**Who and why**
- Cafés brew filter coffee by hand, and one person stands pouring. They want a machine that lifts the kettle, pours and sets it down while the barista works beside it.
- Dealers in café equipment sell, install and repair it. They need few kinds of spares and must be able to exchange a failed section with hand tools.

**Product**
- A six-axis collaborative arm with a two-finger gripper, standing on the counter.
- 3,000 a year.

**What it must do**
- Reach: 850 mm from the base axis.
- Payload: 5 kg at the tool face, gripper included.
- All-day load: a full 2 kg kettle held by its handle, with its centre of gravity up to 100 mm from the grip.
- Gripper opening: 85 mm.
- Speed: 180°/s at every axis.
- Return to the same point within 0.5 mm.
- If power fails at rest, the grip stays shut and the kettle sinks less than 50 mm.

**Size and mass**
- Complete with gripper and base: under 25 kg, so that one person can place it.
- Fixed base within a 250 mm circle.

**What it fits**
- Existing stands: four M8 screws on a 132 mm circle and two 8 mm dowels.
- Other tools: face to ISO 9409-1-50-4-M6, and an M8 eight-pin socket with 24 V at 0.6 A.
- Our control box: 48 V DC at 12 A for the arm, 24 V at 1 A for the gripper, and a two-wire serial bus for each.
- There is no compressed air at the counter.

**Surroundings and rules**
- Steam, splashes and coffee dust: IP54 throughout.
- No fence: ISO 10218-1 and ISO/TS 15066.

**Making**
- We are a robot maker with our own machine shop.
- New casting dies and moulds only for shapes that run above 5,000 a year.
- Final assembly is by hand, with bench presses.

# The design

**What a kettle asks of each axis**

I start with the levers. With links of 425 and 392.25 mm and wrist offsets of 94.65 and 82.3 mm, the tool face can stand 943 mm from the shoulder axis. The gripper's pads lie 160 mm beyond the face, so they can be 1,077 mm out, and 260 mm from the first wrist axis.

I estimate the links' own weight at 55 N m on the shoulder. The rated 5 kg at the tool face adds 5 × 9.81 × 0.943 = 46 N m, which makes 101. The kettle is lighter but hangs further out. At the first wrist it asks 2 × 9.81 × 0.36 = 7.1 N m, and about 2.3 N m more comes from wrists and gripper. The second wrist sees about 8 N m and the third 2. The elbow needs about 43 N m. The base turns about an upright axis and only accelerates, but its bearing takes the whole overturning moment.

So there are two classes of joint: about 100 N m, which covers base and elbow too, and about 10 N m for the wrists.

**Two joints, built three times each**

One joint size throughout would please the dealers most. But a large joint weighs some 2.5 kg more than a small one, and three of them at the wrist add 3 × 2.5 × 9.81 × 0.82 = 60 N m to a shoulder that already carries 101. Six sizes would mean six sets of dies and spares. I take two sizes, three of each, so every housing runs at 9,000 a year and earns its die.

For the gear I compare a planetary set with a strain wave set. A good planetary has about 3 arc minutes of play, which is 0.94 mm at the pads, and the brief allows 0.5. The strain wave gear has practically none, is hollow, and gives 101 to 1 in one stage. Size 25 allows 108 N m on average and 150 at repeated peaks; size 14 allows 11 and 28. Their nominal 67 and 7.8 N m set the gears' life.

At 180°/s, or 30 rpm, the motors turn at 3,030 rpm, within the 3,100 and 3,800 that they are wound for. At 70 % efficiency the peaks ask 150 / 101 / 0.7 = 2.1 N m and 0.40 N m. The frameless motors give 2.2 and 0.42.

A crossed-roller bearing, 110 or 70 mm outside, carries each output. The base's bearing is tilted with about 150 N m when the shoulder works at its peak, and its supplier has to confirm that rating.

The housings are pressure die-cast in A380, with walls from 3.2 and 2.4 mm, mostly 1.6° of draft on the cores and 0.4 mm of stock on the machined faces. The gear's seat and the motor bearing's seat must agree closely, because the gear's cam rides on the motor shaft. The gear's seat has only 0.01 mm of play, and the front bearing is pressed in.

**Holding the kettle when the power goes**

A spring-applied disc brake needs a coil that pulls against its full clamping force. I use a four-armed steel star on the motor shaft and a pin that rises into it. The solenoid then works against a pin spring of at most 1.5 N.

The star is clamped by a wave spring, so that it slips in a crash. With friction at 0.2, the large one holds 2 × 0.2 × 450 × 0.015 = 2.7 N m, or about 270 N m at the joint. The small one holds about 32.

The price is a short drop before an arm meets the pin. A quarter turn of the motor is 0.9° at the joint. Shoulder, elbow and two wrists together could let the kettle's centre, 100 mm beyond the pads, sink 18 + 12 + 6 + 5 = 41 mm.

**Joining sections that a dealer can part**

Ordinary flange screws can't be reached from inside a closed joint. I let hexagon screws stand in the next section's port. Their heads pass through keyholes in the output flange, a twist of 10° or 13° seats them, and a thin spanner tightens them from the side. Ten M4 on a 102 mm circle must hold more than the 150 N m peak: the large brake slips only near 270 N m, and in a crash a slip of 10° back would free the screw heads and drop the arm. Stainless screws, at about 2.8 kN each, would hold 214 N m by friction. I take class 10.9, tightened with 4 N m to about 5.5 kN, and they hold 0.15 × 10 × 5,500 × 0.051 = 421 N m. Eight stainless M3 on 64 mm hold about 60 against 28, and the small brake slips at 32.

A PTFE ring and a rubber band close the spanner's gap, and only the band's thin lip wipes the turning face. The plastic caps sit on 1.5 mm foam, squeezed to 1 mm.

The upper tube is 86 mm across with a 3 mm wall, in 6063. That is as wide as the flange's screw heads allow. At its bored ends, where 2.7 mm is left, 150 N m gives about 11 MPa, or 33 at the pins' holes, where 6063 endures about 70, so stiffness decides: a 60 mm tube of the same wall would bend three times as much. The forearm tube is 75 by 2.5 mm. The elbow fitting, at 3,000 a year, doesn't reach the die limit; it is cast in A356 and machined.

**Wires through turning joints**

Slip rings would allow endless turns but add wear to a bus and a 12 A supply. One turn each way is plenty, so the wires run loose through a centre tube of 14 or 8 mm bore. They make a slack turn at every joint but the elbow, where they can twist along the forearm. Each joint has its own drive board. Power is AWG16 in the base, AWG18 to the elbow and AWG24 beyond, behind a 3 A fuse.

The control box feeds the gripper apart from the arm, with its own 24 V and bus, and the tool socket has no pins for a bus. So the gripper gets its own 5 mm cable outside, strapped to the tubes with loops at wrist and elbow.

**A grip that locks itself**

Without air, the gripper is electric. Slides would lie open to coffee and water, so I choose a linkage on hardened pins in lined bushes. Its inner links are 57.3 mm long and swing 46°, which opens the pads by 85 mm.

One worm drives a bronze sector on each side, so their side forces cancel. The single thread has a lead of 3.4° and locks when friction exceeds 0.055. A two-start thread would need 0.11, which grease doesn't promise.

A flat 50 W motor drives it through two spur stages, 599 to 1 in all. With 38 % passed, that is nearly 19 N m for both fingers, of which I count on 18: 9 / 0.057 = 157 N a finger nearly shut, and more when open. At the 26 N m peak the worm's thrust is 2 × 13 / 0.022 = 1,180 N. It goes through a thrust bearing and a 7075 block into both halves of the case. The halves are alike, so one die makes 6,000 a year.

**Putting it together**

Each joint is built and greased on the bench, with presses that back up the bearing ring being loaded. The joints are then coupled from the base outward, wired, and capped. The gripper's drive is built on a milled carrier, and the case closes over it. A dealer removes the cap, unplugs the wires, takes the band and ring out of the gap, loosens the screws and untwists the joint.

**Against the brief**

- **Reach 850 mm:** met; with the fingers pointing down and just clear of the counter, the last wrist's centre is still about 900 mm out.
- **5 kg at the tool face:** not shown yet. The shoulder's 101 of 108 N m in the worst pose rest on my 55 for the links, which must be weighed, and lightened if they ask more than 62. The 101 are also above the gear's nominal 67, so its life is to be tested. With 5 kg at the pads, on top of the gripper, shoulder and first wrist would need about 116 and 15 N m, which is peak work only.
- **2 kg kettle all day:** missed at the grip. The joints stay within their limits, with 9.4 of 11 N m at the tightest wrist, but that is above the gear's nominal 7.8. Gear life and grip are to be tested. The kettle tips with 2.0 N m, and rubber at 0.5 friction holds 2 × 0.5 × 157 × 0.0137 = 2.15 N m over full pads. That is too little for hot water, a narrow handle leaves less, and the 82 N that the controller allows hold only 1.1 N m, so the fingertips must be shaped to cup the handle and stop the tipping by form. Each kind of handle then needs its own pair, whose shape has to be worked out.
- **Opening 85 mm:** 85.1 with flat fingertips, to be checked with the cups. They keep it only if they are sunk in and not raised, and the fingertips' screws end 2.5 mm behind the pads' face. Whether so shallow a cup holds a handle is to be tested.
- **180°/s:** the motors reach it at 48 V, with 3,030 of 3,100 rpm on the large joints. Under load, with the voltage that the wires lose, it is to be tested; if it falls short, the motors need a faster winding. At a large joint's peak it is missed: above 528 × 0.7 / 3.14 = 118 N m the limit on power slows the joint, and sooner with the motor's own losses or when several lift at once. That stays open: it takes a stronger supply than 12 A, or the buyer's word that slower lifts will do, which I don't have yet.
- **0.5 mm:** to be tested. One step of the 18-bit joint encoder is 0.03 mm at the pads.
- **Power failure:** not shown yet. The pin's rise time and the star's slip as it is caught add to the 41 mm and have to be worked out; if they take more than the 9 mm left, the star needs more arms. The sinking, and the worm's locking under vibration, are to be tested.
- **Under 25 kg:** met, 20.5 estimated.
- **250 mm circle:** met, 220.
- **Stands, tool face and socket:** met, with four M8 screws and two 8 mm dowels on 132 mm, four M6 on 50 mm inside a 63 mm spigot, and eight pins with 24 V at 0.6 A.
- **Supplies:** met only with limits in the controller. A large joint at 150 N m and full speed would take about 670 W at the motor's shaft alone, of the 576 available, so the controller slows any move that would take more than 11 A, or 528 W. At 150 N m such a joint then turns at 141°/s at most. The gripper's 50 W motor gets 24 W, and within the limits on its grip it takes about 9.
- **IP54:** missed at the gripper, whose open linkage reaches IP40. Its case needs a rubber boot round each crank, and seals at seams and pins. Between case and outer link the boots have only about 6 mm, so their fit and what they take from the grip have to be worked out. The arm is designed for IP54 and is to be tested.
- **Exchange with hand tools:** provided for, to be tried with a dealer.
- **ISO 10218-1 and ISO/TS 15066:** to be tested. Collisions are sensed by motor current. But at 180°/s the pads, 1,077 mm out, would strike at 3.4 m/s, so a lower speed beside the barista has to be worked out from the permitted forces and set in the controller. The force that steadies a kettle can hurt a finger, and at full speed the gripper's drive runs on after contact. The barista's hands are always near, so the controller always closes the grip at a quarter of full speed, and holds its motor to 1.2 of the rated 2.3 A. That gives 157 × 1.2 / 2.3 = 82 N a finger nearly shut and about 109 wide open, where ISO/TS 15066 allows 140 on a held finger. The cupped tips must carry the kettle with that.

Two more weak spots remain. The gripper's cable can't follow full turns of base and wrists, so the controller limits them. When the arm is set up, the dealer moves it slowly through the café's own round, and stores as limits the turns at which the cable's loops still hang slack. And the large brake's 270 N m and the coupling's 421 both rest on friction, so a crash stop belongs in the coupling's test. There the gear's own friction helps the brake, which at 70 % efficiency slips only near 270 / 0.7 = 390 N m. If the coupling gives way first, it needs a pin that locks the twist.

The model that follows still lacks the cupped tips and the boots and seals. I release the arm only when both are in, the points left open above are settled, and the controller's limits on grip, turns, speed and power have been tried.

design.py (build123d, millimetres) builds the pieces and their assembly, and ends with product, the parts list, where each made piece names the folder of its shop programs. Its other words: bodies: what moves as one, the first standing still; joins: how the copies of a body hold; joints: a tree, each at 0 in the pose drawn; stops: copies that meet at the end of a range; loops: pins that close a linkage; couples: gears, screws, belts and cables; followers: pushed along until they touch; springs: their two ends; order: each copy with the way it comes from, and how far; show: about six seconds of the product at work; stands: false if it is held, hung or bolted down; mounted: what a wall, door or bench holds; yearly: how many are made in a year; spec: the ratings, loads, sizes and flows of such a product; drives: what moves each axis; tools: tool points with their payload; harnesses: wires and cables with their ends, holds and runs, cut to length. Part 1 of 4:

FILE: design.py
"""Six-axis collaborative arm, 850 reach and 5 kg payload, with an 85 mm two-finger gripper."""
import functools
import math
from types import SimpleNamespace

from build123d import *


# ---------------------------------------------------------------- axes
SHOULDER_HEIGHT, UPPER_ARM, FOREARM = 89.2, 425, 392.25
WRIST_OFFSET, TOOL_OFFSET = 109.15, 82.3
BASE_ANGLE, SHOULDER_ANGLE, ELBOW_ANGLE = -61, -133.5, 37
WRIST_ANGLES = (224.5, 268, 269)
RATIO = 101

# ---------------------------------------------------------------- joint modules
# A module's z is its axis, with the output below and the cap above; its port looks along +x.
LARGE = SimpleNamespace(
    name="Large", r=58.5, port_r=57.5, out=67.85, port=68, end=-60, rim_z=45, slope=15, blend=24, wall=3.2,
    top=71, crown_r=55, crown_fillet=10,
    m=4, bolt_d=102, flange_t=3, pilot_d=91, twist=10, port_angles=(30, 60, 90, 120, 150, 210, 240, 270, 300, 330),
    gear_d=110, gear_bolts=12, gear_screw=30, spline_d=85, spline_bolt_d=77, spline_screw=20, pitch_d=63.5,
    spline_z=-58, spline_w=10, race_d=90, race_w=19.5, brim_t=3.5, wave_w=12, web_t=4,
    shaft_d=30, shaft_bore=22, track_d=28, cam_d=26, journal_d=27, bearing_d=42, bearing_w=7, seal_w=7, groove_d=25.6, clip_w=3.2, clip_t=1.2,
    foot_d=25, foot_seal_d=32, foot_seal_w=4, tube_d=17, tube_bore=14, tube_bearing_d=23,
    stator_d=85, stator_z=-13.5, stack=23, winding=5.5, stator_rim=2.2, gap_d=63, rotor_bore=36, can_top=19.5,
    plate_t=3.5, spigot=3, star_r=31.5, clutch_gap=2.2, clutch_turns=4, clutch_t=0.46, notch_w=26, lead_r=36,
    post_r=49, post_angles=(45, 135, 225, 315), board_post=20, board_r=53.5, board_notch=(44, -6, 10), reader_angle=180,
    motor_plug=33, power_plug=(38, 17), bus_plug=(45.5, 17), grip=(48, 6.5), grip_hole=8, grip_d=11, grip_slot=4.2,
    bundle=4.3, loop_r=28, duct_exit=30)
SMALL = SimpleNamespace(
    name="Small", r=38, port_r=37.5, out=47.15, port=47.5, end=-40.5, rim_z=24.5, slope=22, blend=16, wall=2.4,
    top=54, crown_r=35, crown_fillet=10,
    m=3, bolt_d=64, flange_t=2.5, pilot_d=54, twist=13, port_angles=(36, 72, 108, 144, 216, 252, 288, 324),
    gear_d=70, gear_bolts=6, gear_screw=20, spline_d=50, spline_bolt_d=44, spline_screw=16, pitch_d=35.5,
    spline_z=-40, spline_w=6, race_d=55, race_w=13.5, brim_t=2.5, wave_w=9, web_t=3,
    shaft_d=17, shaft_bore=12, track_d=16, cam_d=14.5, journal_d=15, bearing_d=26, bearing_w=5, seal_w=4, groove_d=14.3, clip_w=2.2, clip_t=1,
    foot_d=14, foot_seal_d=20, foot_seal_w=3, tube_d=10, tube_bore=8, tube_bearing_d=15,
    stator_d=50, stator_z=-10, stack=14, winding=4, stator_rim=1.6, gap_d=35, rotor_bore=20, can_top=11.5,
    plate_t=3, spigot=2.5, star_r=19, clutch_gap=0.9, clutch_turns=2, clutch_t=0.25, notch_w=18, lead_r=21,
    post_r=29, post_angles=(60, 180, 300), board_post=12, board_r=33.5, board_notch=(27, -4.3, 5.4), reader_angle=120,
    motor_plug=21.5, power_plug=(24.3, 12), bus_plug=(17.8, 10.2), grip=(30, 4.2), grip_hole=5.5, grip_d=7.5, grip_slot=2.4,
    bundle=2.9, loop_r=15, duct_exit=16)
LOOP_DEPTH, LOOP_TURN = 5, ((0.35, 215), (0.85, 255), (1, 305), (1, 0), (1, 55), (0.9, 105))  # the wires' slack turn before an output flange: share of loop_r, angle
WRIST_OUTLET = (31, -17)  # on a large board, behind the wrists' fuse
GUIDE_D, GUIDE_L, GUIDE_DEPTH, GUIDE_PROUD, GUIDE_PLAY = 3, 6, 4, 2.6, 0.2  # the pin that clocks a flange on a port
SPLINE_COLLAR, TUBE_STEP, TUBE_BEARING_W, GRIP_LIP = 2, 0.5, 4, 1
PILOT_H, PILOT_PLAY, PORT_DEPTH = 2, 0.1, 3  # spigot of an output flange, and the seat that takes it
SLIP, PRESS, TIGHT, BOND = 0.04, 0.02, 0.04, 0.06  # on the diameter
CLOSE = 0.01  # play of the four seats that centre a wave generator in its gear; with 0.005 between the housing's two set-ups, it stands 0.02 off at most
LEAD_IN = 0.4
STOCK, DRAFT = 0.4, 1.6  # on machined faces of die castings; degrees on their cores
RIB_T, PLUG_SETBACK, PLUG_SEAT_D = 2, 4.25, 6
DUCT_D, DUCT_L, DUCT_WALL, CROSS_D, BALL_D, BALL_SINK, RISER_ANGLE = 2, 5, 2, 1.45, 1.5, 1.5, 38  # the grease's way from a plug to its gear
PLATE_POST, CAP_POST, POST_STUD = 10, 6, 6
BOARD_T, COVER_T = 1.6, 1.5
COVER_WINDOW_X, COVER_WINDOW_D, TONGUE_ENDS, TONGUE_W = -10, 14, (37, 45), 2.5  # in a large cover plate
CAP_WALL, CAP_LIP, CAP_LIP_H, CAP_POCKET_D = 2, 0.8, 3, 6.6
CAP_RELIEF, CAP_PANEL, CAP_RIB = 0.5, (128, 16, 39), (180, 1.6, 44)  # on a small cap's tall side: angle, width, top
GASKET_T, GASKET_W, GASKET_GAP = 1.5, 3.2, 1
SLIDE_RING_T, SLIDE_RING_SLIT, RUBBER_GRIP = 1, 1.5, 0.4
BAND_LIP_H, BAND_LIP_ROOT, BAND_LIP_TIP, BAND_SQUEEZE, BAND_GRIP = 0.9, 1, 0.3, 0.2, 0.7
BRAKE_ANGLE, BRAKE_STROKE, STAR_ARMS, STAR_LIFT, STAR_T, SPRING_GAP = 240, 2.5, 4, 3.8, 1.5, 0.6
PIN_D, PIN_L, PIN_TOP, PIN_BORE, PIN_CAP = 6, 7.5, 3, 4.3, 1.5
CUP_D, CUP_DEPTH, CUP_FLOOR, CUP_FLANGE_D, CUP_TOP, CUP_VENT = 8, 5.5, 0.8, 9, 3.2, 2
PIN_SPRING_WIRE, PIN_SPRING_D, PIN_SPRING_COILS, PIN_SPRING_FREE = 0.3, 4, 6, 12  # 0.85 N with the brake on, 1.5 N with it off
PIN_SPRING_L = PIN_TOP - PIN_CAP + CUP_DEPTH - CUP_FLOOR
SOLENOID_W, SOLENOID_L, SOLENOID_H, SOLENOID_POLE, PLUNGER_D, PUSH_ROD_D = 10, 11, 16, 4, 5, 2
SOLENOID_FOOT, SOLENOID_SCREW, SOLENOID_PINS = (5, 19, 2), 7.5, 6.5
DISC_T, DISC_LIFT, RING_H = 0.6, 3, 4
BRACKET_L, BRACKET_W, BRACKET_H, BRACKET_PITCH, READER_T = 18, 5, 4.5, 6.5, 3
OPTICAL_TAIL, MAGNETIC_TAIL = 4.5, 7.8
PITCHES = {2: 0.4, 2.5: 0.45, 3: 0.5, 4: 0.7, 6: 1, 8: 1.25, 16: 1.5}
CLEARANCE = {2: 2.4, 2.5: 2.9, 3: 3.4, 4: 4.5, 6: 6.6, 8: 9}
CAP_HEADS = {2: (3.8, 1.5), 2.5: (4.5, 2), 3: (5.5, 2.5), 4: (7, 3), 6: (10, 5), 8: (13, 6)}  # ISO 4762: head, key
HEX_HEADS = {3: (5.5, 2, 7, 0.5), 4: (7, 2.8, 9, 0.8)}  # across flats, height, washer, its thickness

for s in (LARGE, SMALL):
    s.race_z = s.spline_z + s.spline_w
    s.seat = s.race_z + s.race_w + s.brim_t  # the gear's brim lies here
    s.web_top = s.seat + s.web_t
    s.land_r = s.bolt_d / 2 - s.m - 1
    s.neck_z = s.web_top - s.bearing_w  # floor of the front bearing's seat
    s.seal_z = s.neck_z - 2 - s.seal_w
    s.hub_r = s.bearing_d / 2 + s.wall
    s.shoulder_d = s.bearing_d - 3
    s.can_r = s.stator_d / 2 + s.wall
    s.boss_top = s.seat + 3.5 * s.m
    s.thread_depth = 2.5 * s.m - 0.5
    s.coupling_screw = 4 * s.m - 4
    s.keyhole_d = HEX_HEADS[s.m][2] + 0.6
    s.duct_r = s.pilot_d / 2 + DUCT_WALL + DUCT_D / 2
    s.plug_depth = s.port_r - STOCK - s.duct_r - 2 * PITCHES[3]
    s.recess_d, s.recess_z = s.spline_bolt_d - 3 * s.m, -s.out
    s.pocket_z = s.spline_z - s.foot_seal_w  # floor of the inner seal's seat
    s.plate_z = s.can_top - s.spigot
    s.plate_top = s.can_top + s.plate_t
    s.plate_r = s.post_r + 4
    s.pin_r, s.coil_r = s.star_r + 1, s.star_r + 2
    s.star_z = s.plate_top + STAR_LIFT
    s.clip_z = s.star_z + STAR_T + s.clutch_gap
    s.hub_z = s.clip_z + s.clip_t + 0.3
    s.hub_d = s.journal_d + 6
    s.disc_bore = s.hub_d - 3
    s.board_z = s.plate_top + PLATE_POST
    s.board_top = s.board_z + BOARD_T
    s.disc_z = s.board_top + DISC_LIFT
    s.disc_r = s.hub_d / 2 + 4
    s.ring_z = s.board_top + BRACKET_H + 2
    s.tube_bearing_z = s.ring_z - 1 - TUBE_BEARING_W
    s.shaft_top = s.tube_bearing_z - 1
    s.reader_r = s.disc_r + 5
    s.cover_z = s.board_top + s.board_post
    s.cap_z = s.cover_z + COVER_T + CAP_POST

# ---------------------------------------------------------------- base
MOUNT_D, MOUNT_T, MOUNT_BOLT_D = 220, 12, 190
FOOT_D, FOOT_T, FOOT_BOLT_D, FOOT_HOLE, FOOT_DOWEL = 149, 7, 132, 8.5, 8
FOOT_H = SHOULDER_HEIGHT - LARGE.out
GUSSET_W, GUSSET_H = 14, 17
FOOT_FLOOR, FOOT_ROOM_D, EARTH_SCREW, LUG_T = 3.5, LARGE.pilot_d, (28, 28), 0.8
GLAND_Z, GLAND_X, GLAND_NOTCH, GLAND_M, GLAND_THREAD, GLAND_BORE = 11, 57, 30, 16, 8, 11
GLAND_TAP = GLAND_THREAD + 1.5 * PITCHES[GLAND_M]
BASE_CABLE_D, BASE_BUNDLE, BASE_LOOP_R = 9.3, 5.2, 32
BASE_CLOCK = 75  # turns the coupling's screws, guide pin and grease plug clear of the gland

# ---------------------------------------------------------------- tubes
UPPER_D, UPPER_WALL, UPPER_FLANGE_T, UPPER_COLLAR, UPPER_FILLET = 86, 3, 6, 11, 4
FORE_D, FORE_WALL, FORE_COLLAR = 75, 2.5, 2
SPIGOT_L, SPIGOT_WALL, TUBE_SCREW_X, TUBE_PIN_D, TUBE_PIN_L = 22, 4, 7, 4, 6
SEAT_STOCK = 0.3  # a side, bored out of the extruded tubes where they are bonded
UPPER_SEAT_R, FORE_SEAT_R = UPPER_D / 2 - UPPER_WALL + SEAT_STOCK, FORE_D / 2 - FORE_WALL + SEAT_STOCK
UPPER_L = UPPER_ARM - 2 * (LARGE.port + UPPER_COLLAR)
ELBOW_STEP = LARGE.out + LARGE.port + SMALL.out + SMALL.port - WRIST_OFFSET
ELBOW_FACE, ELBOW_X, ELBOW_RING = ELBOW_STEP - LARGE.out, 62, 5.5
FORE_END = SMALL.out + SMALL.end + FORE_COLLAR  # from wrist 1's port to the tube
FORE_L = FOREARM - SMALL.port - FORE_END - ELBOW_X
# sections of the elbow fitting: back x, back z, crotch x, crotch z, half width
ELBOW_ROWS = ((-57.5, ELBOW_FACE - ELBOW_RING, 57.5, ELBOW_FACE - ELBOW_RING, 57.5), (-57, 5, 57.5, 40, 56), (-15, -37.5, 57.5, 37.5, 37.5), (ELBOW_X, -37.5, ELBOW_X, 37.5, 37.5))
ELBOW_ROOM_ROWS = ((-44, 42, 44, 42, 44), (-55, 5, 44, 33, 54), (-11, -32.5, 50, 31, 32.5), (ELBOW_X, -31, ELBOW_X, 31, 31))
STRAP_W, STRAP_T, CABLE_D = 20, 1.5, 5
FORE_STRAPS, UPPER_STRAP = (174, 262), 241  # from the elbow's and the shoulder's axis
FORE_CABLE_ANGLE, UPPER_CABLE_ANGLE = 215, 350
WRIST_LOOP = ((266, -62, 305), (248, -70, 255), (210, -70, 218), (140, -68, 198), (76, -66, 230), (22, -64, 298))  # where the gripper's cable hangs
# The elbow's loop is long enough for that joint's whole range
ELBOW_LOOP = ((-150, -130, 347), (-195, -115, 335), (-232, -70, 332), (-253, -20, 324), (-240, 15, 303), (-205, 5, 296), (-180, -45, 298), (-165, -105, 305), (-143, -158, 304))
BASE_LOOP = ((-50, -120, 215), (-10, -50, 190), (10, 45, 182), (15, 90, 100), (18, 130, 25))

# ---------------------------------------------------------------- tool flange: ISO 9409-1-50-4-M6
TOOL_D, TOOL_FACE_D, TOOL_STEP, TOOL_RECESS_D, TOOL_BOLT_D, TOOL_DOWEL = 75, 63, 6.5, 31.5, 50, 6
TOOL_L = TOOL_OFFSET - SMALL.out
TOOL_ROOM_D, TOOL_LEDGE_D, TOOL_FLOOR, TOOL_LEDGE = 51, 36, -12, -17
TOOL_BOARD_D, TOOL_SCREW_R = 49, 21
SOCKET_Z, SOCKET_X, SOCKET_L, SOCKET_POCKET = -22.5, 33.5, 9, 14
SEAM_Z, SEAM_W, SEAM_DEPTH, SIDE_SCREW_Z = -28.5, 0.4, 0.3, -32.4  # the flange is one piece, with its seam turned in
TOOL_PLUG, TOOL_IO_PLUG, TOOL_TIE = (-12, 3), (9.5, -12), (3.2, -5)

# ---------------------------------------------------------------- gripper: z from its base, the fingers along x
COUPLING_T, COUPLING_LIP, COUPLING_ROOM_D, COUPLING_FLOOR, COUPLING_CABLE_Z, RELIEF_D, CABLE_ANGLE = 11, 3, 30, 1.5, 5.5, 8, 0
CONTACT_X, CONTACT_BLOCK, CONTACT_PITCH, CONTACT_TAIL, PEG_D, PEG_Y = -8, (5, 16, 7), 3, 3, 2, 6
CASE_D, CASE_H, CASE_SHOULDER, CASE_WALL, CASE_SCREW, CASE_SCREW_Z = 75, 31, 6, 2.7, (15.5, 26.8), 28
CASE_DOWEL, CASE_DOWEL_D, CASE_DOWEL_L = (7, 31.5), 3, 8
LAMP_Z, LAMP_D, LAMP_L = 5, 3, 8  # the halves are alike, so each has one
PALM_T, PALM_TOP, PALM_BEVEL = 14.5, 87, 4
PALM_SIDE = ((33, 20), (42, 39), (42, 57), (21, PALM_TOP))
# One worm turns both sectors. Its lead of 3.4 degrees locks them against the load.
WORM_MODULE, WORM_D, WORM_L, SECTOR_TEETH, SECTOR_T, SECTOR_PIN, SECTOR_PIN_D, BACKLASH = 1, 17, 12, 44, 7, 8.5, 3, 0.06
HOB_D, SECTOR_RIM = WORM_D + 2, 0.5  # the sectors' hob, a little larger than the worm, and the rims beside their throats
LEAD_ANGLE = math.degrees(math.asin(WORM_MODULE / WORM_D))
WORM_LEAD = math.pi * WORM_MODULE / math.cos(math.radians(LEAD_ANGLE))
SECTOR_R = SECTOR_TEETH * WORM_LEAD / (2 * math.pi)
CRANK_PIVOT, INNER_PIVOT = (SECTOR_R + WORM_D / 2, 55), (12.5, 61)
CRANK_L, OUTER_L, OPEN_ANGLE, GRIP_STROKE, OPEN_STOP, CURL = 32, 47.5, 49, 46, 1, 14
INNER_L = math.hypot(CRANK_L, OUTER_L)
CRANK_ANGLE = OPEN_ANGLE - math.degrees(math.atan2(OUTER_L, CRANK_L))
PIVOT_D, LINK_R, LINK_T, SIDE_PLAY, DRUM_R, DRUM_PLAY, DRUM_FILLET = 5, 5.5, 13, 0.2, 11, 0.3, 2.1
BUSH_D, CASE_BUSH_L, LINK_BUSH_L, CRANK_PIN_L, PALM_PIN_L = 7, 5, 8, 24, 10
OUTER_R, OUTER_T, OUTER_FORK, STOP_LEAN, LOBE_L, LOBE_ANGLE, LOBE_HOLE = 6.5, 26, 15, 2, 9, 63, 3
INNER_T, INNER_NECK_T, INNER_BRIDGE, INNER_HOLES, INNER_HOLE_D = 39, 22, (31, 44), (18.5, 27), 2.5
FINGER_H, FINGER_FACE, FINGER_BACK, FINGER_SCREWS = 42, -1, 7, (19, 33)
TIP_W, TIP_T, TIP_Z, TIP_END, PAD_T = 22, 5, 7, 54, 1.5
PALM_PAD = (28, 18)
SPRING_WIRE, SPRING_R, SPRING_LEG, SPRING_W, SPRING_Y, SPRING_RISE, SPRING_FLOOR = 0.8, 4.8, 3.1, 3.8, 4.7, 1.3, 2.6
# A flat motor lies in the round base, and two spur stages of 13.6 to 1 lead from it to the worm.
SPUR_MODULE, SPUR_SHIFT, SPUR_PLAY, MOTOR_TEETH, LAY_TEETH, PINION_TEETH, SHAFT_TEETH = 0.5, 0.3, 0.3, 14, 52, 12, 44
MOTOR_GEAR_W, LAY_GEAR_W, SHAFT_GEAR_W, LAY_ANGLE, LAY_D, LAY_SEAT, LAY_BUSH_D, LAY_BUSH_L = 3, 2, 5, 32, 3, 4.5, 4.5, 3
LAY_FLOAT = 0.1  # the layshaft's play each way; its bushes are pressed in to a gauge and stand proud, as its thrust faces
MOTOR_D, MOTOR_L, MOTOR_BOSS, MOTOR_PILOT, MOTOR_BOLT_D, MOTOR_BOLTS, SPINDLE_D = 42, 20.5, (27, 3.5), 14, 22, (90, 210, 330), 4
ROTOR_D, ROTOR_L, ROTOR_Z, AIR_GAP = 22, 8, -15.5, 0.4  # inside the gripper's motor
GRIP_BOARD_R, GRIP_BOARD_Z, GRIP_POST, GRIP_POST_L, GRIP_POST_STUD = 34.2, 0.3, (28, 9.5), 24, 4
PHASE_PLUG, HALL_PLUG = (26, -1), (-28.5, 6)
DECK_R, DECK_T, DECK_SCREW_X, DECK_DOWEL_Y, DECK_DOWEL_D, DECK_DOWEL_L = 33.5, 2.5, 29.3, 4.6, 2.5, 6
CARRIER_W, CARRIER_T, CARRIER_LEG, CARRIER_END, CARRIER_SLOT, CARRIER_SCREW, SLEEVE_D, SLEEVE_L = 22.6, 15, (26, 32.5), 34, (9.7, 25.5), (30, 38), 5, 5
JOURNAL_D, JOURNAL_FIT, GEAR_SEAT_D, WORM_BEARING_D, WORM_BEARING_W, THRUST_Z = 8, 0.007, 7, 16, 5, 66
BLOCK_SIZE, BLOCK_RECESS, BLOCK_DOWEL, BLOCK_DOWEL_D, BLOCK_DOWEL_L = (22, 18, 10), 1, (7.2, 76), 4, 24
DECK_Z = GRIP_BOARD_Z + BOARD_T + GRIP_POST_L
DECK_TOP = DECK_Z + DECK_T
LAY_GEAR_Z = DECK_TOP + SPUR_PLAY
PINION_Z = LAY_GEAR_Z + LAY_GEAR_W
SHAFT_GEAR_Z = PINION_Z + SPUR_PLAY
PINION_TOP = SHAFT_GEAR_Z + SHAFT_GEAR_W
BRIDGE_Z = PINION_TOP + 0.4
WORM_BEARING_Z = BRIDGE_Z + 0.8
CARRIER_TOP = WORM_BEARING_Z + WORM_BEARING_W
BLOCK_Z = THRUST_Z + WORM_BEARING_W - BLOCK_RECESS
LAY_R, MOTOR_REACH = SPUR_MODULE * (PINION_TEETH + SHAFT_TEETH) / 2, SPUR_MODULE * (MOTOR_TEETH + LAY_TEETH) / 2
MOTOR_ANGLE = math.degrees(math.asin(LAY_R * math.sin(math.radians(LAY_ANGLE)) / MOTOR_REACH))
MOTOR_X = LAY_R * math.cos(math.radians(LAY_ANGLE)) - MOTOR_REACH * math.cos(math.radians(MOTOR_ANGLE))

UP = (Align.CENTER, Align.CENTER, Align.MIN)
DOWN = (Align.CENTER, Align.CENTER, Align.MAX)
TO_X = Rot(0, 90, 0)  # turns z into x
TO_Y = Rot(-90, 0, 0)  # turns z into y
FLIP = Rot(180, 0, 0)


# ================================================================ sketches and features that many pieces share
def polar(radius, angle):
    return radius * math.cos(math.radians(angle)), radius * math.sin(math.radians(angle))


def ring_of(radius, angles, z=0):
    return [Rot(0, 0, angle) * Pos(radius, 0, z) for angle in angles]


def evenly(count):
    return [(k + 0.5) * 360 / count for k in range(count)]


def rise(angle, length):
    return length * math.tan(math.radians(angle))


def outline(*corners, plane=Plane.XZ):
    """A polygon; a third number chamfers that corner, or rounds it if it is negative."""
    with BuildSketch() as sketch:
        with BuildLine():
            Polyline(*[corner[:2] for corner in corners], close=True)
        make_face()
        for x, y, size in (corner for corner in corners if len(corner) == 3):
            vertex = sketch.vertices().sort_by_distance((x, y, 0))[0]
            chamfer(vertex, size) if size > 0 else fillet(vertex, -size)
    face = sketch.face()
    return plane * (face if face.normal_at().Z > 0 else -face)


def sleeve_section(bore, outside, z, height, edge=0):
    edges = (edge,) if edge else ()
    return outline((bore / 2, z, *edges), (outside / 2, z, *edges), (outside / 2, z + height, *edges), (bore / 2, z + height, *edges))


def make_sleeve(bore, outside, z, height, edge=0):
    with BuildPart() as part:
        revolve(sleeve_section(bore, outside, z, height, edge), Axis.Z)
    return part.part


def drill_depth(m, depth):
    return depth + 2 * PITCHES[m]


@functools.cache
def tapped(m, depth):
    """A blind thread from z = 0 downward, with the drilled hole under it."""
    core = (m - PITCHES[m]) / 2
    with BuildPart() as hole:
        revolve(outline((0, 0), (m / 2, 0), (m / 2, -depth), (core, -depth), (core, -drill_depth(m, depth)), (0, -drill_depth(m, depth) - rise(20, core))), Axis.Z)
    return hole.part


def guide_place(s, z=0):
    """On a port's face, in the gap between its two groups of screws."""
    return Pos(s.bolt_d / 2, 0, z)


def guide_hole():
    return Cylinder((GUIDE_D - PRESS) / 2, GUIDE_DEPTH, align=DOWN, mode=Mode.SUBTRACT)


def plug_place(s):
    """On a port's neck, opposite the guide pin; the port's face is z = 0."""
    return Pos(STOCK - s.port_r, 0, -PLUG_SETBACK) * Rot(0, -90, 0)


def duct_place(s, z=0):
    return Pos(-s.duct_r, 0, z)


def drilled(d, depth):
    """A blind hole from z = 0 downward; it begins in the air, for a slanted mouth."""
    with BuildPart() as hole:
        revolve(outline((0, d), (d / 2, d), (d / 2, -depth), (0, -depth - rise(31, d / 2))), Axis.Z)
    return hole.part


def grease_way(s):
    """The plug's blind hole, and the duct from its floor to the port's face. At the two tubes' ports the flange shuts that duct."""
    with BuildPart() as holes:
        with Locations(plug_place(s)):
            Cylinder(PLUG_SEAT_D / 2, 2, align=UP)
            add(tapped(3, s.plug_depth))
        with Locations(duct_place(s)):
            add(drilled(DUCT_D, DUCT_L))
    return holes.part


def thread(m, start, end, male=False, pitch=None):
    return {"male": male, "d": m, "pitch": pitch or PITCHES[m], "from": list(start), "to": list(end)}


# ================================================================ standard parts
def make_cap_screw(m, length):
    head, key = CAP_HEADS[m]
    with BuildPart() as screw:
        revolve(outline((0, -length), (m / 2, -length, 0.12 * m), (m / 2, 0), (head / 2, 0), (head / 2, m, 0.1 * m), (0, m)), Axis.Z)
        with BuildSketch(Plane.XY.offset(m)):
            RegularPolygon(key / 2, 6, major_radius=False)
        extrude(amount=-0.55 * m, mode=Mode.SUBTRACT)
    return screw.part


def make_button_screw(length):
    with BuildPart() as screw:  # ISO 7380 M3
        revolve(outline((0, -length), (1.5, -length, 0.35), (1.5, 0), (2.85, 0), (2.85, 0.4), (2.3, 1.15), (1.3, 1.65), (0, 1.65)), Axis.Z)
        with BuildSketch(Plane.XY.offset(1.65)):
            RegularPolygon(1, 6, major_radius=False)
        extrude(amount=-1.1, mode=Mode.SUBTRACT)
    return screw.part


def make_countersunk_screw(length):
    with BuildPart() as screw:  # ISO 10642 M3
        revolve(outline((0, -length), (1.5, -length, 0.3), (1.5, -1.86), (3.36, 0), (0, 0)), Axis.Z)
        with BuildSketch():
            RegularPolygon(1, 6, major_radius=False)
        extrude(amount=-1.3, mode=Mode.SUBTRACT)
    return screw.part


def make_coupling_screw(s):
    """Hexagon screw with a captive washer, whose underside is the origin."""
    flats, height, washer, washer_t = HEX_HEADS[s.m]
    tip = washer_t - s.coupling_screw
    with BuildPart() as screw:
        revolve(outline((0, tip), (s.m / 2, tip, 0.12 * s.m), (s.m / 2, 0), (washer / 2, 0), (washer / 2, washer_t), (0, washer_t)), Axis.Z)
        with BuildSketch(Plane.XY.offset(washer_t)):
            RegularPolygon(flats / 2, 6, major_radius=False, rotation=30)
        extrude(amount=height)
    return screw.part


def make_post(m, length, stud):
    with BuildPart() as post:
        with BuildSketch():
            RegularPolygon(HEX_HEADS[3][0] / 2 * m / 3, 6, major_radius=False, rotation=30)
        extrude(amount=length)
        Cylinder(m / 2, stud, align=DOWN)
        with Locations((0, 0, length)):
            Cylinder(m / 2, min(length - 0.8, 6), align=DOWN, mode=Mode.SUBTRACT)
    return post.part


def make_dowel(d, length):
    with BuildPart() as pin:
        Cylinder(d / 2, length, align=UP)
        chamfer(pin.edges().filter_by(GeomType.CIRCLE), 0.08 * d)
    return pin.part


def make_duct_ball():
    with BuildPart() as ball:
        Sphere(BALL_D / 2)
    return ball.part


def make_wrapped_bush(bore, outside, length):
    """Steel strip lined with bronze and PTFE; it is sold oversize, and its bore is drawn as fitted."""
    with BuildPart() as bush:
        revolve(sleeve_section(bore + SLIP, outside + TIGHT, 0, length, 0.2), Axis.Z)
        Box(0.15, outside, length, align=(Align.CENTER, Align.MAX, Align.MIN), mode=Mode.SUBTRACT)
    return bush.part


def make_lip_seal(bore_d, outside, width):
    """Its open side, toward the grease, lies on z = 0."""
    bore, r = bore_d / 2, outside / 2
    k = min(1, (r - bore) / 4.5)
    with BuildPart() as seal:
        revolve(outline((r, 0), (r, width, 0.3), (bore + k, width), (bore, 1.5), (bore, 1), (bore + 1.5 * k, 0.5), (bore + 2 * k, width - 1.2 * k),
                        (r - 1.2 * k, width - 1.2 * k), (r - 1.2 * k, 0)), Axis.Z)
    return seal.part


def make_wire_grip(s, bundle):
    """Split strain relief bush; the panel lies on z = 0."""
    bore, hole, r, top = bundle / 2, s.grip_hole / 2, s.grip_d / 2, BOARD_T + GRIP_LIP
    with BuildPart() as grip:
        revolve(outline((bore, -GRIP_LIP, -0.4), (r, -GRIP_LIP, 0.5), (r, 0), (hole, 0), (hole, BOARD_T), (r, BOARD_T), (r, top, -0.4), (bore, top, -0.4)), Axis.Z)
    return grip.part


def make_ball_ring(bore, outside, width, inner):
    """One ring of a shielded ball bearing; the row of balls goes with the outer one and runs in the inner one's groove."""
    split_r, ball = (bore + 0.32 * (outside - bore)) / 2, 0.14 * (outside - bore)
    back, r, radius, edge = (bore / 2, split_r, ball + 0.1, 0.2) if inner else (outside / 2, split_r + 0.25, ball, 0.3)
    with BuildPart() as ring:
        with BuildSketch(Plane.XZ):
            add(outline((back, 0, edge), (r, 0), (r, width), (back, width, edge), plane=Plane.XY))
            with Locations((split_r + 0.7 * ball, width / 2)):
                Circle(radius, mode=Mode.SUBTRACT if inner else Mode.ADD)
        revolve(axis=Axis.Z)
    return ring.part


def make_gland():
    bore, r, grip = GLAND_BORE / 2, GLAND_M / 2, BASE_CABLE_D / 2
    with BuildPart() as gland:  # M16 x 1.5, for cables of 4.5 to 10
        revolve(outline((bore, -GLAND_THREAD), (r, -GLAND_THREAD), (r, 0), (7.6, 0), (7.6, 5.5), (10.6, 5.5), (10.6, 25, -5), (grip, 25), (grip, 14), (bore, 14)), Axis.Z)
        with BuildSketch():
            RegularPolygon(9.5, 6, major_radius=False, rotation=30)
            Circle(bore, mode=Mode.SUBTRACT)
        extrude(amount=3.5)
    return gland.part


# ================================================================ joint module: housing and cap
def rim_plane(s, lift=0):
    return Plane(Location((0, 0, s.rim_z), (0, -s.slope, 0))).offset(lift)


def port_frame(s):
    """On the port's face: z looks out of it, x toward the output."""
    return Pos(s.port, 0, 0) * TO_X


def blend_point(s, angle, t):
    """A point of the blend from the port (t = 0) into the barrel (t = 1), at an angle round the port."""
    across, along = math.cos(angle), math.sin(angle)
    corner = Vector(math.sqrt(s.r**2 - (s.port_r * across) ** 2), s.port_r * across, s.port_r * along)
    width = 2 + (s.blend - 2) * across**2 * (2 - across**2)
    front = corner.X / s.r
    round_barrel = math.atan2(corner.Y, corner.X) + 0.45 * width / s.r * across * front
    end = Vector((s.r - 0.15) * math.cos(round_barrel), (s.r - 0.15) * math.sin(round_barrel), corner.Z + 0.7 * width * along * (0.35 + 0.65 * front))
    return (corner + Vector(width, 0, 0)) * (1 - t) ** 2 + corner * 2 * t * (1 - t) + end * t**2


def housing_skin(s):
    """Barrel and port as one flowing body, as cast."""
    angles = [k * math.pi / 24 for k in range(48)]
    rows = [[blend_point(s, angle, k / 4) for angle in angles] for k in range(5)]
    rows = [[Vector(s.port + 2, p.Y, p.Z) for p in rows[0]], *rows, [Vector(-1, 0.9 * p.Y, p.Z) for p in rows[-1]]]
    rings = [Wire([Edge.make_spline(row, periodic=True, parameters=list(range(len(row) + 1)))]) for row in rows]
    faces = [face for run in (rings[:2], rings[1:-1], rings[-2:]) for face in Shell.make_loft(run).faces()]
    with BuildPart() as skin:
        with Locations(Location((0, 0, s.end - STOCK), (0, 0, 180))):
            Cylinder(s.r, s.top - s.end, align=UP)
        add(Solid(Shell([*faces, Face(rings[0]), Face(rings[-1])])).fix())
        split(bisect_by=rim_plane(s), keep=Keep.BOTTOM)
        split(bisect_by=Plane.YZ.offset(s.port + STOCK), keep=Keep.BOTTOM)
    return skin.part


def wall_r(s, z):
    """Inside of the barrel above the web."""
    return s.r - s.wall - rise(DRAFT * 0.7, s.rim_z - z)


def web_section(s, angles, width, top):
    """Ribs from the motor's can to the barrel, drawn at their root."""
    with BuildSketch(Plane.XY.offset(s.web_top - 1)) as sketch:
        with Locations(*ring_of((s.stator_d / 2 + 1 + s.r) / 2, angles)):
            Rectangle(s.r - s.stator_d / 2 + 1, width + 2 * rise(DRAFT, top - s.web_top + 1))
    return sketch.sketch


def cap_side_core(s):
    """The room under the cap: the motor's can, the front bearing's seat and the ribbed ring round the can."""
    top, can_top, bore = s.top + 5, s.can_top + STOCK, s.stator_d / 2 - STOCK
    depth, seat_r, neck_r = can_top - s.web_top, s.bearing_d / 2 - STOCK, s.shoulder_d / 2 - STOCK
    rib_angles = [a for a in evenly(s.gear_bolts) if 40 < a < 320 and min(abs(a - p) for p in s.post_angles) > 15]
    with BuildPart() as ribs:
        for angles, width, rib_top in ((evenly(s.gear_bolts), s.m + 2.4, s.boss_top), (rib_angles, RIB_T, s.can_top - 4), (s.post_angles, 6, can_top)):
            for root in web_section(s, angles, width, rib_top).faces():
                extrude(root, rib_top - s.web_top + 1, taper=DRAFT)
    with BuildPart() as core:
        revolve(outline((s.can_r, can_top), (s.can_r + rise(DRAFT, depth), s.web_top, -1), (wall_r(s, s.web_top), s.web_top), (wall_r(s, top), top), (s.can_r, top)), Axis.Z)
        add(ribs.part, mode=Mode.SUBTRACT)
        revolve(outline((0, s.neck_z - 1), (neck_r - 0.1, s.neck_z - 1), (neck_r, s.neck_z + STOCK), (seat_r - 0.3, s.neck_z + STOCK), (seat_r, s.web_top),
                        (bore - rise(DRAFT, depth), s.web_top, -1), (bore, can_top), (s.can_r, can_top), (s.can_r, top), (0, top)), Axis.Z)
    return core.part


def gear_side_core(s):
    """The room for the gear, round the hub that holds seal and front bearing."""
    bottom, bore, seat_r, neck_r, web = s.end - STOCK, s.gear_d / 2 - STOCK, s.bearing_d / 2 - STOCK, s.shoulder_d / 2 - STOCK, s.seat + 0.5
    with BuildPart() as core:
        revolve(outline((0, bottom), (bore, bottom), (bore - rise(DRAFT, s.seat - bottom), s.seat - STOCK), (s.land_r + 0.5, s.seat - STOCK), (s.land_r - 0.5, web),
                        (s.hub_r + rise(2 * DRAFT, web - s.seal_z), web, -1.5), (s.hub_r, s.seal_z), (seat_r, s.seal_z), (seat_r - 0.3, s.seal_z + s.seal_w - STOCK),
                        (neck_r, s.seal_z + s.seal_w - STOCK), (neck_r - 0.1, s.neck_z - 1), (0, s.neck_z - 1)), Axis.Z)
    return core.part


def port_core(s):
    """The room in the port, between its screw bosses; above the gear it opens into the barrel for the wires."""
    mouth, length, bore, land = s.port + STOCK, s.port - 0.42 * s.r, s.port_r - s.wall, s.pilot_d / 2 - STOCK
    with BuildPart() as barrel:
        with Locations((0, 0, s.end)):
            Cylinder(s.r, s.top - s.end, align=UP)
        split(bisect_by=Plane(Location((s.r, 0, s.boss_top - 1), (0, DRAFT, 0))), keep=Keep.BOTTOM)
        revolve(outline((0, s.web_top), (wall_r(s, s.web_top), s.web_top), (wall_r(s, s.top), s.top), (0, s.top)), Axis.Z)
    with BuildPart() as boss:
        for z in (1, -length - 1):
            with BuildSketch(Plane.XY.offset(z)):
                SlotOverall(20 - rise(DRAFT, z), s.m + 2.6 - rise(DRAFT, z))
        loft()
    with BuildPart() as core:
        with Locations(Pos(mouth, 0, 0) * TO_X):
            Cone(bore - rise(DRAFT, length), bore, length, align=DOWN)
        with Locations(Pos(mouth, 0, 0) * TO_X):
            with Locations(*ring_of(land + 10, (0, 180, *s.port_angles))):
                add(boss.part, mode=Mode.SUBTRACT)
        add(barrel.part, mode=Mode.SUBTRACT)
    return core.part


def housing_casting(s):
    with BuildPart() as casting:
        add(housing_skin(s))
        for core in (cap_side_core(s), gear_side_core(s), port_core(s)):
            add(core, mode=Mode.SUBTRACT)
    return casting.part


def make_housing(s):
    gear_r, stator_r, bearing_r, neck_r = (s.gear_d + CLOSE) / 2, (s.stator_d + SLIP) / 2, (s.bearing_d - PRESS / 2) / 2, s.shoulder_d / 2
    seal_floor = s.seal_z + s.seal_w
    with BuildPart() as housing:
        add(housing_casting(s))
        with Locations(Pos(0, 0, s.end) * FLIP, port_frame(s)):
            Cylinder(s.r + 1, 1, align=UP, mode=Mode.SUBTRACT)
        # seats for the gear, the seal, the front bearing, the stator and the rear plate
        revolve(outline((s.land_r - 1, s.end), (gear_r + LEAD_IN, s.end), (gear_r, s.end + LEAD_IN), (gear_r, s.seat), (s.land_r - 1, s.seat)), Axis.Z, mode=Mode.SUBTRACT)
        revolve(outline((0, s.seal_z), (bearing_r, s.seal_z), (bearing_r, seal_floor), (neck_r, seal_floor), (neck_r, s.neck_z), (bearing_r, s.neck_z),
                        (bearing_r, s.web_top), (0, s.web_top)), Axis.Z, mode=Mode.SUBTRACT)
        revolve(outline((0, s.stator_z), (stator_r, s.stator_z), (stator_r, s.can_top - LEAD_IN), (stator_r + LEAD_IN, s.can_top), (s.plate_r + 0.5, s.can_top),
                        (s.plate_r + 0.5, s.can_top + 1), (0, s.can_top + 1)), Axis.Z, mode=Mode.SUBTRACT)
        with Locations(*[place * FLIP for place in ring_of(s.bolt_d / 2, evenly(s.gear_bolts), s.seat)]):
            add(tapped(s.m, s.thread_depth), mode=Mode.SUBTRACT)
        with Locations(*ring_of(s.post_r, s.post_angles, s.can_top)):
            add(tapped(3, 8), mode=Mode.SUBTRACT)
        with Locations(port_frame(s)):
            Cylinder(s.pilot_d / 2, PORT_DEPTH, align=DOWN, mode=Mode.SUBTRACT)
            with Locations(*ring_of(s.bolt_d / 2, s.port_angles)):
                add(tapped(s.m, s.thread_depth), mode=Mode.SUBTRACT)
            with Locations(guide_place(s)):
                guide_hole()
            add(grease_way(s), mode=Mode.SUBTRACT)
    return housing.part


def cap_rim(s, radius, lift=0):
    """A slanted section that is round as seen along the axis."""
    cos = math.cos(math.radians(s.slope))
    with BuildSketch(Plane(Location((0, 0, s.rim_z + GASKET_GAP / cos + lift), (0, -s.slope, 0)))) as sketch:
        Ellipse(radius / cos, radius)
    return sketch.sketch


def cap_dome(s, inset, lift):
    with BuildPart() as dome:
        with BuildSketch(Plane.XY.offset(s.top - inset), mode=Mode.PRIVATE) as crown:
            Circle(s.crown_r - inset)
        loft([cap_rim(s, s.r - 0.1 - inset, lift), crown.sketch], ruled=True)
        fillet(dome.faces().sort_by(Axis.Z)[-1].edges(), s.crown_fillet - inset)
    return dome.part


def cap_pockets(s, width, z):
    with BuildSketch(Plane.XY.offset(z)) as sketch:
        with Locations(*ring_of(s.post_r + 6, s.post_angles)):
            SlotCenterToCenter(12, width)
    return sketch.sketch.faces()


def cap_relief(s):
    with BuildPart() as relief:
        for angle, width, top in (CAP_PANEL, CAP_RIB):
            with Locations(*ring_of(s.r, [angle], top)):
                Box(s.r / 2, width, s.top, align=DOWN)
        add(cap_dome(s, -CAP_RELIEF, 1), mode=Mode.INTERSECT)
    return relief.part


def cap_outside(s):
    with BuildPart() as dome:
        add(cap_dome(s, 0, 0.5))
        if s is SMALL:
            add(cap_relief(s))
        loft([cap_rim(s, s.r + CAP_LIP), cap_rim(s, s.r + CAP_LIP - 0.2, CAP_LIP_H)])
        for pocket in cap_pockets(s, CAP_POCKET_D, s.cap_z + CAP_WALL):
            extrude(pocket, 10, taper=-3, mode=Mode.SUBTRACT)
    return dome.part


def cap_inside(s):
    with BuildPart() as room:
        add(cap_dome(s, CAP_WALL, -0.5))
        for boss in cap_pockets(s, CAP_POCKET_D + 1.5 * CAP_WALL, s.cap_z):
            extrude(boss, 12, taper=-3, mode=Mode.SUBTRACT)
    return room.part


def cap_screw_pins(s):
    with BuildPart() as pins:
        with Locations(*ring_of(s.post_r, s.post_angles, s.cap_z)):
            Cylinder(CLEARANCE[3] / 2, CAP_WALL, align=UP)
    return pins.part


def make_cap(s):
    with BuildPart() as cap:
        add(cap_outside(s))
        add(cap_inside(s), mode=Mode.SUBTRACT)
        add(cap_screw_pins(s), mode=Mode.SUBTRACT)
    return cap.part


def make_gasket(s):
    """Cut from self-adhesive foam, and stuck on the cap's rim."""
    stretch = 1 / math.cos(math.radians(s.slope))
    with BuildPart() as gasket:
        with BuildSketch():
            Ellipse(s.r * stretch, s.r)
            Ellipse((s.r - GASKET_W) * stretch, s.r - GASKET_W, mode=Mode.SUBTRACT)
        extrude(amount=GASKET_T)
    return gasket.part


# ================================================================ joint module: output, coupling and seals
def keyholes(s):
    """Each screw's head comes through the wide end, and a twist takes it along the track."""
    with BuildSketch() as sketch:
        for angle in s.port_angles:
            with BuildLine(mode=Mode.PRIVATE) as track:
                CenterArc((0, 0), s.bolt_d / 2, angle, s.twist)
            SlotArc(track.wire(), CLEARANCE[s.m])
            with Locations(polar(s.bolt_d / 2, angle + s.twist)):
                Circle(s.keyhole_d / 2)
    return sketch.sketch


def guide_slot(s):
    """The twist ends where this slot's end meets the port's guide pin, which sets the joint's zero."""
    with BuildSketch() as sketch:
        with BuildLine(mode=Mode.PRIVATE) as track:
            CenterArc((0, 0), s.bolt_d / 2, math.degrees(GUIDE_PLAY / s.bolt_d), s.twist + 0.5)
        SlotArc(track.wire(), GUIDE_D + GUIDE_PLAY)
    return sketch.sketch


def flange_rim(s):
    """Pilot and rim of a keyhole flange, from the axis outward."""
    pilot_r = (s.pilot_d - PILOT_PLAY) / 2
    return (pilot_r, -s.out - PILOT_H, LEAD_IN), (pilot_r, -s.out), (s.port_r, -s.out, 0.3), (s.port_r, s.flange_t - s.out), (s.pilot_d / 2, s.flange_t - s.out)


def output_flange_section(s):
    lip_r, seal_r, bore = (s.spline_d + PRESS) / 2, (s.foot_seal_d - PRESS) / 2, s.tube_d / 2
    return outline((bore, s.recess_z), (s.recess_d / 2, s.recess_z), (s.recess_d / 2, -s.out - PILOT_H), *flange_rim(s), (s.pilot_d / 2, s.spline_z + 2, 0.3),
                   (lip_r, s.spline_z + 2, LEAD_IN), (lip_r, s.spline_z), (seal_r, s.spline_z, LEAD_IN), (seal_r, s.pocket_z), (bore, s.pocket_z, 0.2))


def flange_ducts(s):
    """Place, diameter and depth of the three holes that lead the grease from the port's duct, under the circular spline, into the gear."""
    level = s.flange_t / 2 - s.out
    drop = s.spline_z - level
    knee = s.duct_exit + drop / rise(RISER_ANGLE, 1)
    return [(duct_place(s, -s.out) * FLIP, DUCT_D, s.flange_t / 2),
            (Pos(-s.port_r, 0, level) * Rot(0, -90, 0), CROSS_D, s.port_r - knee),
            (Pos(-s.duct_exit, 0, s.spline_z) * Rot(0, 90 - RISER_ANGLE, 0), DUCT_D, math.hypot(drop, knee - s.duct_exit) + 0.5)]


def ball_place(s):
    """A pressed ball shuts the cross hole's mouth."""
    return Pos(BALL_SINK - s.port_r, 0, s.flange_t / 2 - s.out)


def make_output_flange(s):
    with BuildPart() as flange:
        revolve(output_flange_section(s), Axis.Z)
        for openings in (keyholes(s), guide_slot(s)):
            extrude(Pos(0, 0, -s.out) * openings, s.flange_t, dir=(0, 0, 1), mode=Mode.SUBTRACT)
        with Locations(*ring_of(s.spline_bolt_d / 2, evenly(s.gear_bolts), s.spline_z - 4)):
            Cylinder(s.m, 12, align=DOWN, mode=Mode.SUBTRACT)
            Cylinder(CLEARANCE[s.m] / 2, 4, align=UP, mode=Mode.SUBTRACT)
        for place, d, depth in flange_ducts(s):
            with Locations(place):
                add(drilled(d, depth), mode=Mode.SUBTRACT)
    return flange.part

def wire_tube_section(s):
    """Its foot is bonded in the output flange; its head runs in a bearing, right under the encoder ring."""
    end, r, bore, neck, top = (s.tube_d - SLIP) / 2, s.tube_d / 2 + TUBE_STEP, s.tube_bore / 2, s.shaft_top - 1, s.ring_z + RING_H
    return outline((bore, s.recess_z, 0.2), (end, s.recess_z, 0.2), (end, s.pocket_z), (r, s.pocket_z), (r, neck), (end, neck), (end, top, 0.3), (bore, top, 0.3))


def make_wire_tube(s):
    with BuildPart() as tube:
        revolve(wire_tube_section(s), Axis.Z)
    return tube.part


def make_wire_bush(s):
    """It lines the tube's lower mouth, where the wires bend away."""
    bore, r, flange_r = s.tube_bore / 2 - 0.8, s.tube_bore / 2 + TIGHT, s.tube_d / 2 + TUBE_STEP
    with BuildPart() as bush:
        revolve(outline((bore, 5), (r, 5, 0.3), (r, 0), (flange_r, 0), (flange_r, -1.5), (bore, -1.5, -1.2)), Axis.Z)
    return bush.part


def slide_ring_section(s):
    bore = s.bolt_d + HEX_HEADS[s.m][2] + 0.2
    return sleeve_section(bore, bore + 2 * SLIDE_RING_T, s.flange_t - s.out, s.end + s.out - s.flange_t - 0.3)


def make_slide_ring(s):
    with BuildPart() as ring:
        revolve(slide_ring_section(s), Axis.Z)
        with Locations((s.r, 0, s.end)):
            Box(s.r, SLIDE_RING_SLIT, s.out, mode=Mode.SUBTRACT)  # it is opened there to go round the neck
    return ring.part


def make_seal_band(s):
    """It is stretched onto the slide ring, and captive in the gap; only its thin, leaning lip reaches the housing's end, which it wipes lightly, on a film of grease."""
    bore, r = slide_ring_section(s).bounding_box().max.X - BAND_GRIP / 2, s.r - BAND_GRIP / 2
    foot, top, tip = s.flange_t - s.out, s.end - BAND_LIP_H, s.end + BAND_SQUEEZE
    root, lip = bore + 0.2, r - 0.1  # stretched, the lip still lies on the face
    with BuildPart() as band:
        revolve(outline((bore, foot), (r, foot), (r, top), (root + BAND_LIP_ROOT, top), (lip, tip), (lip - BAND_LIP_TIP, tip), (root, top), (bore, top)), Axis.Z)
    return band.part


# ================================================================ joint module: gear and motor
def make_flexspline(s):
    """Hat type: the brim is fixed to the housing."""
    r, brim = s.pitch_d / 2 + 0.25, s.seat - s.brim_t
    with BuildPart() as hat:
        revolve(outline((r - 0.7, s.spline_z + 0.5), (r, s.spline_z + 0.5), (r, brim, -0.6), (s.gear_d / 2, brim), (s.gear_d / 2, s.seat, LEAD_IN),
                        (s.land_r + 1, s.seat), (s.land_r + 1, brim + 0.7), (r - 0.7, brim + 0.7, -1.3)), Axis.Z)
        with Locations(*ring_of(s.bolt_d / 2, evenly(s.gear_bolts), s.seat)):
            Hole(CLEARANCE[s.m] / 2, s.brim_t)
    return hat.part


def make_circular_spline(s):
    with BuildPart() as ring:
        revolve(sleeve_section(s.pitch_d + 0.9, s.spline_d, s.spline_z, s.spline_w, 0.3), Axis.Z)
        with Locations(*ring_of(s.spline_bolt_d / 2, evenly(s.gear_bolts), s.race_z)):
            Hole(CLEARANCE[s.m] / 2, s.spline_w)
    return ring.part


def make_wave_generator(s):
    """The cam with its flexible bearing."""
    bore, r, z, top = s.cam_d / 2, s.pitch_d / 2 - 0.65, s.spline_z + 1, s.race_z
    with BuildPart() as cam:
        revolve(outline((bore, z), (r - 4, z), (r - 4, z + 1), (r - 1.5, z + 1), (r - 1.5, z), (r, z, 0.3), (r, top, 0.3), (r - 1.5, top), (r - 1.5, top - 1), (r - 4, top - 1),
                        (r - 4, top), (bore + 3, top), (bore + 3, z + s.wave_w), (bore, z + s.wave_w, 0.2)), Axis.Z)
    return cam.part


def make_output_bearing_outer(s):
    r, middle, top = s.race_d / 2 + 0.15, s.race_z + s.race_w / 2, s.race_z + s.race_w
    with BuildPart() as ring:
        revolve(outline((r, s.race_z + 1), (s.gear_d / 2, s.race_z + 1, LEAD_IN), (s.gear_d / 2, top, LEAD_IN), (r, top), (r, middle + s.m / 2), (r + s.m / 2, middle), (r, middle - s.m / 2)), Axis.Z)
        with Locations(*ring_of(s.bolt_d / 2, evenly(s.gear_bolts), top)):
            Hole(CLEARANCE[s.m] / 2, s.race_w)
    return ring.part


def make_output_bearing_inner(s):
    """The inner ring with its row of crossed rollers; its ground collar centres the circular spline."""
    bore, r, middle, top = s.pitch_d / 2 + 1.5, s.race_d / 2 - 0.15, s.race_z + s.race_w / 2, s.race_z + s.race_w - 1
    seat, collar = (s.spline_d + CLOSE) / 2, s.race_z - SPLINE_COLLAR
    with BuildPart() as ring:
        revolve(outline((bore, s.race_z, 0.3), (seat, s.race_z), (seat, collar, LEAD_IN), (r, collar, 0.3), (r, middle - s.m / 2 - 0.2), (r + s.m / 2 + 0.2, middle),
                        (r, middle + s.m / 2 + 0.2), (r, top, 0.3), (bore, top, 0.3)), Axis.Z)
        with Locations(*ring_of(s.spline_bolt_d / 2, evenly(s.gear_bolts), s.race_z)):
            Cylinder(s.m / 2, s.thread_depth, align=UP, mode=Mode.SUBTRACT)
    return ring.part


def make_shaft_seal(s):
    return make_lip_seal(s.track_d, s.bearing_d, s.seal_w)


def make_inner_seal(s):
    """It sits in the output flange and shuts the hollow shaft's foot against the gear's grease."""
    return make_lip_seal(s.foot_d, s.foot_seal_d, s.foot_seal_w)


def make_stator(s):
    with BuildPart() as stack:
        revolve(sleeve_section(s.gap_d, s.stator_d, s.stator_z, s.stack), Axis.Z)
        with Locations(*ring_of(s.gap_d / 2, evenly(18), s.stator_z)):
            Box(2.4, 1.2, s.stack, align=UP, mode=Mode.SUBTRACT)  # slot mouths
    return stack.part


def make_windings(s):
    outside, bore = s.stator_d - 2 * s.stator_rim, s.gap_d + 2.6
    with BuildPart() as windings:
        for z in (s.stator_z - s.winding, s.stator_z + s.stack):
            revolve(sleeve_section(bore, outside, z, s.winding, 0.25 * s.winding), Axis.Z)
        for z in (s.stator_z - s.winding, s.stator_z + s.stack + s.winding):
            with Locations(*ring_of((outside + bore) / 4, evenly(18), z)):
                Box(outside - bore, 1, 1.4 * s.winding, mode=Mode.SUBTRACT)  # between the coils
    return windings.part


def make_rotor(s):
    with BuildPart() as rotor:
        revolve(sleeve_section(s.rotor_bore, s.gap_d - 1.2, s.stator_z - 2, s.stack + 4), Axis.Z)
        with Locations(*ring_of(s.gap_d / 2 - 0.6, evenly(20), s.stator_z - 2)):
            Box(5, 0.5, s.stack + 4, align=UP, mode=Mode.SUBTRACT)  # between the magnets
    return rotor.part


def make_motor_bearing(s, inner):
    return make_ball_ring(s.shaft_d, s.bearing_d, s.bearing_w, inner)


def make_tube_bearing(s, inner):
    return make_ball_ring(s.tube_d, s.tube_bearing_d, TUBE_BEARING_W, inner)


def make_bearing_spring(s):
    return make_sleeve(s.bearing_d - 4.5, s.bearing_d - 0.4, 0, SPRING_GAP)  # drawn flat


def clip_groove(s):
    return s.clip_z - 0.1, s.clip_z + s.clip_t


def motor_shaft_section(s):
    """It steps down toward the gear, so that the seal's track passes the front bearing untouched, and the seal passes the cam's seat."""
    track, relief = s.track_d / 2, s.neck_z - 1.5
    bore, journal, seat, rotor = s.shaft_bore / 2, (s.cam_d + TIGHT) / 2, (s.shaft_d + PRESS / 2) / 2, (s.rotor_bore - BOND) / 2
    step, head, foot, cam, (low, high) = s.shaft_d / 2 + 1, (s.journal_d - PRESS) / 2, s.pocket_z + 0.5, s.spline_z + 1, clip_groove(s)
    return outline((bore, foot), (s.foot_d / 2, foot, LEAD_IN), (s.foot_d / 2, cam - 0.5), (journal, cam + LEAD_IN), (journal, cam + s.wave_w), (track, cam + s.wave_w, 0.3), (track, relief),
                   (seat, s.neck_z), (seat, s.web_top), (step, s.web_top), (step, s.web_top + 1), (rotor + 1.5, s.web_top + 1), (rotor + 1.5, s.stator_z - 2), (rotor, s.stator_z - 2), (rotor, s.plate_z - 1, 0.2),
                   (step, s.plate_z - 1), (step, s.plate_z), (seat, s.plate_z), (seat, s.star_z, 0.2), (head, s.star_z),
                   (head, low), (s.groove_d / 2, low), (s.groove_d / 2, high), (head, high), (head, s.shaft_top, 0.3), (bore, s.shaft_top))


def make_motor_shaft(s):
    with BuildPart() as shaft:
        revolve(motor_shaft_section(s), Axis.Z)
    return shaft.part


def rear_plate_section(s):
    seat, spigot, floor, top = (s.bearing_d + CLOSE) / 2, (s.stator_d + SLIP - CLOSE) / 2, s.plate_z + s.bearing_w + SPRING_GAP, s.star_z - 1
    return outline((seat, s.plate_z, LEAD_IN), (spigot, s.plate_z, LEAD_IN), (spigot, s.can_top), (s.plate_r, s.can_top, 0.3), (s.plate_r, s.plate_top, 0.3), (seat + 2, s.plate_top),
                   (seat + 2, top, 0.3), (s.shoulder_d / 2, top), (s.shoulder_d / 2, floor), (seat, floor))


def wire_notch(width, start, radius=4):
    with BuildSketch() as sketch:
        with Locations((start + 20, 0)):
            RectangleRounded(40, width, radius)
    return sketch.sketch


def make_rear_plate(s):
    with BuildPart() as plate:
        revolve(rear_plate_section(s), Axis.Z)
        extrude(Pos(0, 0, s.plate_z) * wire_notch(s.notch_w, s.lead_r - 3), s.plate_top - s.plate_z, mode=Mode.SUBTRACT)
        with Locations(*ring_of(s.post_r, s.post_angles, s.plate_top)):
            Hole(CLEARANCE[3] / 2)
        with Locations(pin_place(s, s.plate_top)):
            Hole(CUP_D / 2)
    return plate.part


# ================================================================ joint module: brake, encoders and board
def pin_place(s, z):
    return Rot(0, 0, BRAKE_ANGLE) * Pos(s.pin_r, 0, z)


def brake_place(s, z):
    """The solenoid stands a little outside the pin, so that its rod clears the star."""
    return Rot(0, 0, BRAKE_ANGLE) * Pos(s.coil_r, 0, z)


def solenoid_screws(s, z):
    return [brake_place(s, z) * Pos(0, side * SOLENOID_SCREW, 0) for side in (1, -1)]


def reader_place(s, lift=0):
    return Rot(0, 0, s.reader_angle) * Pos(s.reader_r, 0, s.board_top + lift)


def make_brake_star(s):
    """It lies between a shoulder and a wave spring, and slips when it is stopped at speed; its arms taper, to be light."""
    root, wide = s.hub_d / 2 + 1.5, s.m + 1
    arm = outline((root - 2, -wide), (s.star_r, -wide / 2, -0.8), (s.star_r, wide / 2, -0.8), (root - 2, wide), plane=Plane.XY)
    with BuildPart() as star:
        with BuildSketch() as sketch:
            Circle(root)
            with PolarLocations(0, STAR_ARMS, BRAKE_ANGLE + 180 / STAR_ARMS):
                add(arm)
            fillet([v for v in sketch.vertices() if abs(math.hypot(v.X, v.Y) - root) < 1e-3 and abs(v.Y) > 1e-3], 2)
            Circle(s.journal_d / 2 + 0.15, mode=Mode.SUBTRACT)
        extrude(amount=STAR_T)
    return star.part


def make_brake_spring(s):
    """Nested wave spring."""
    bore = s.journal_d + 0.4
    with BuildPart() as spring:
        for k in range(s.clutch_turns):  # flat turns with one step between them
            revolve(sleeve_section(bore, s.hub_d, k * (s.clutch_gap - s.clutch_t) / (s.clutch_turns - 1), s.clutch_t), Axis.Z)
        with Locations(((bore + s.hub_d) / 4, 0)):
            Box(2, s.clutch_t, s.clutch_gap, align=UP)
    return spring.part


def make_retaining_ring(s):
    """Two flat turns without lugs, so that it backs the spring all round and runs in balance."""
    return make_sleeve(s.groove_d, s.groove_d + 2 * s.clip_w, 0, s.clip_t)  # drawn as one ring
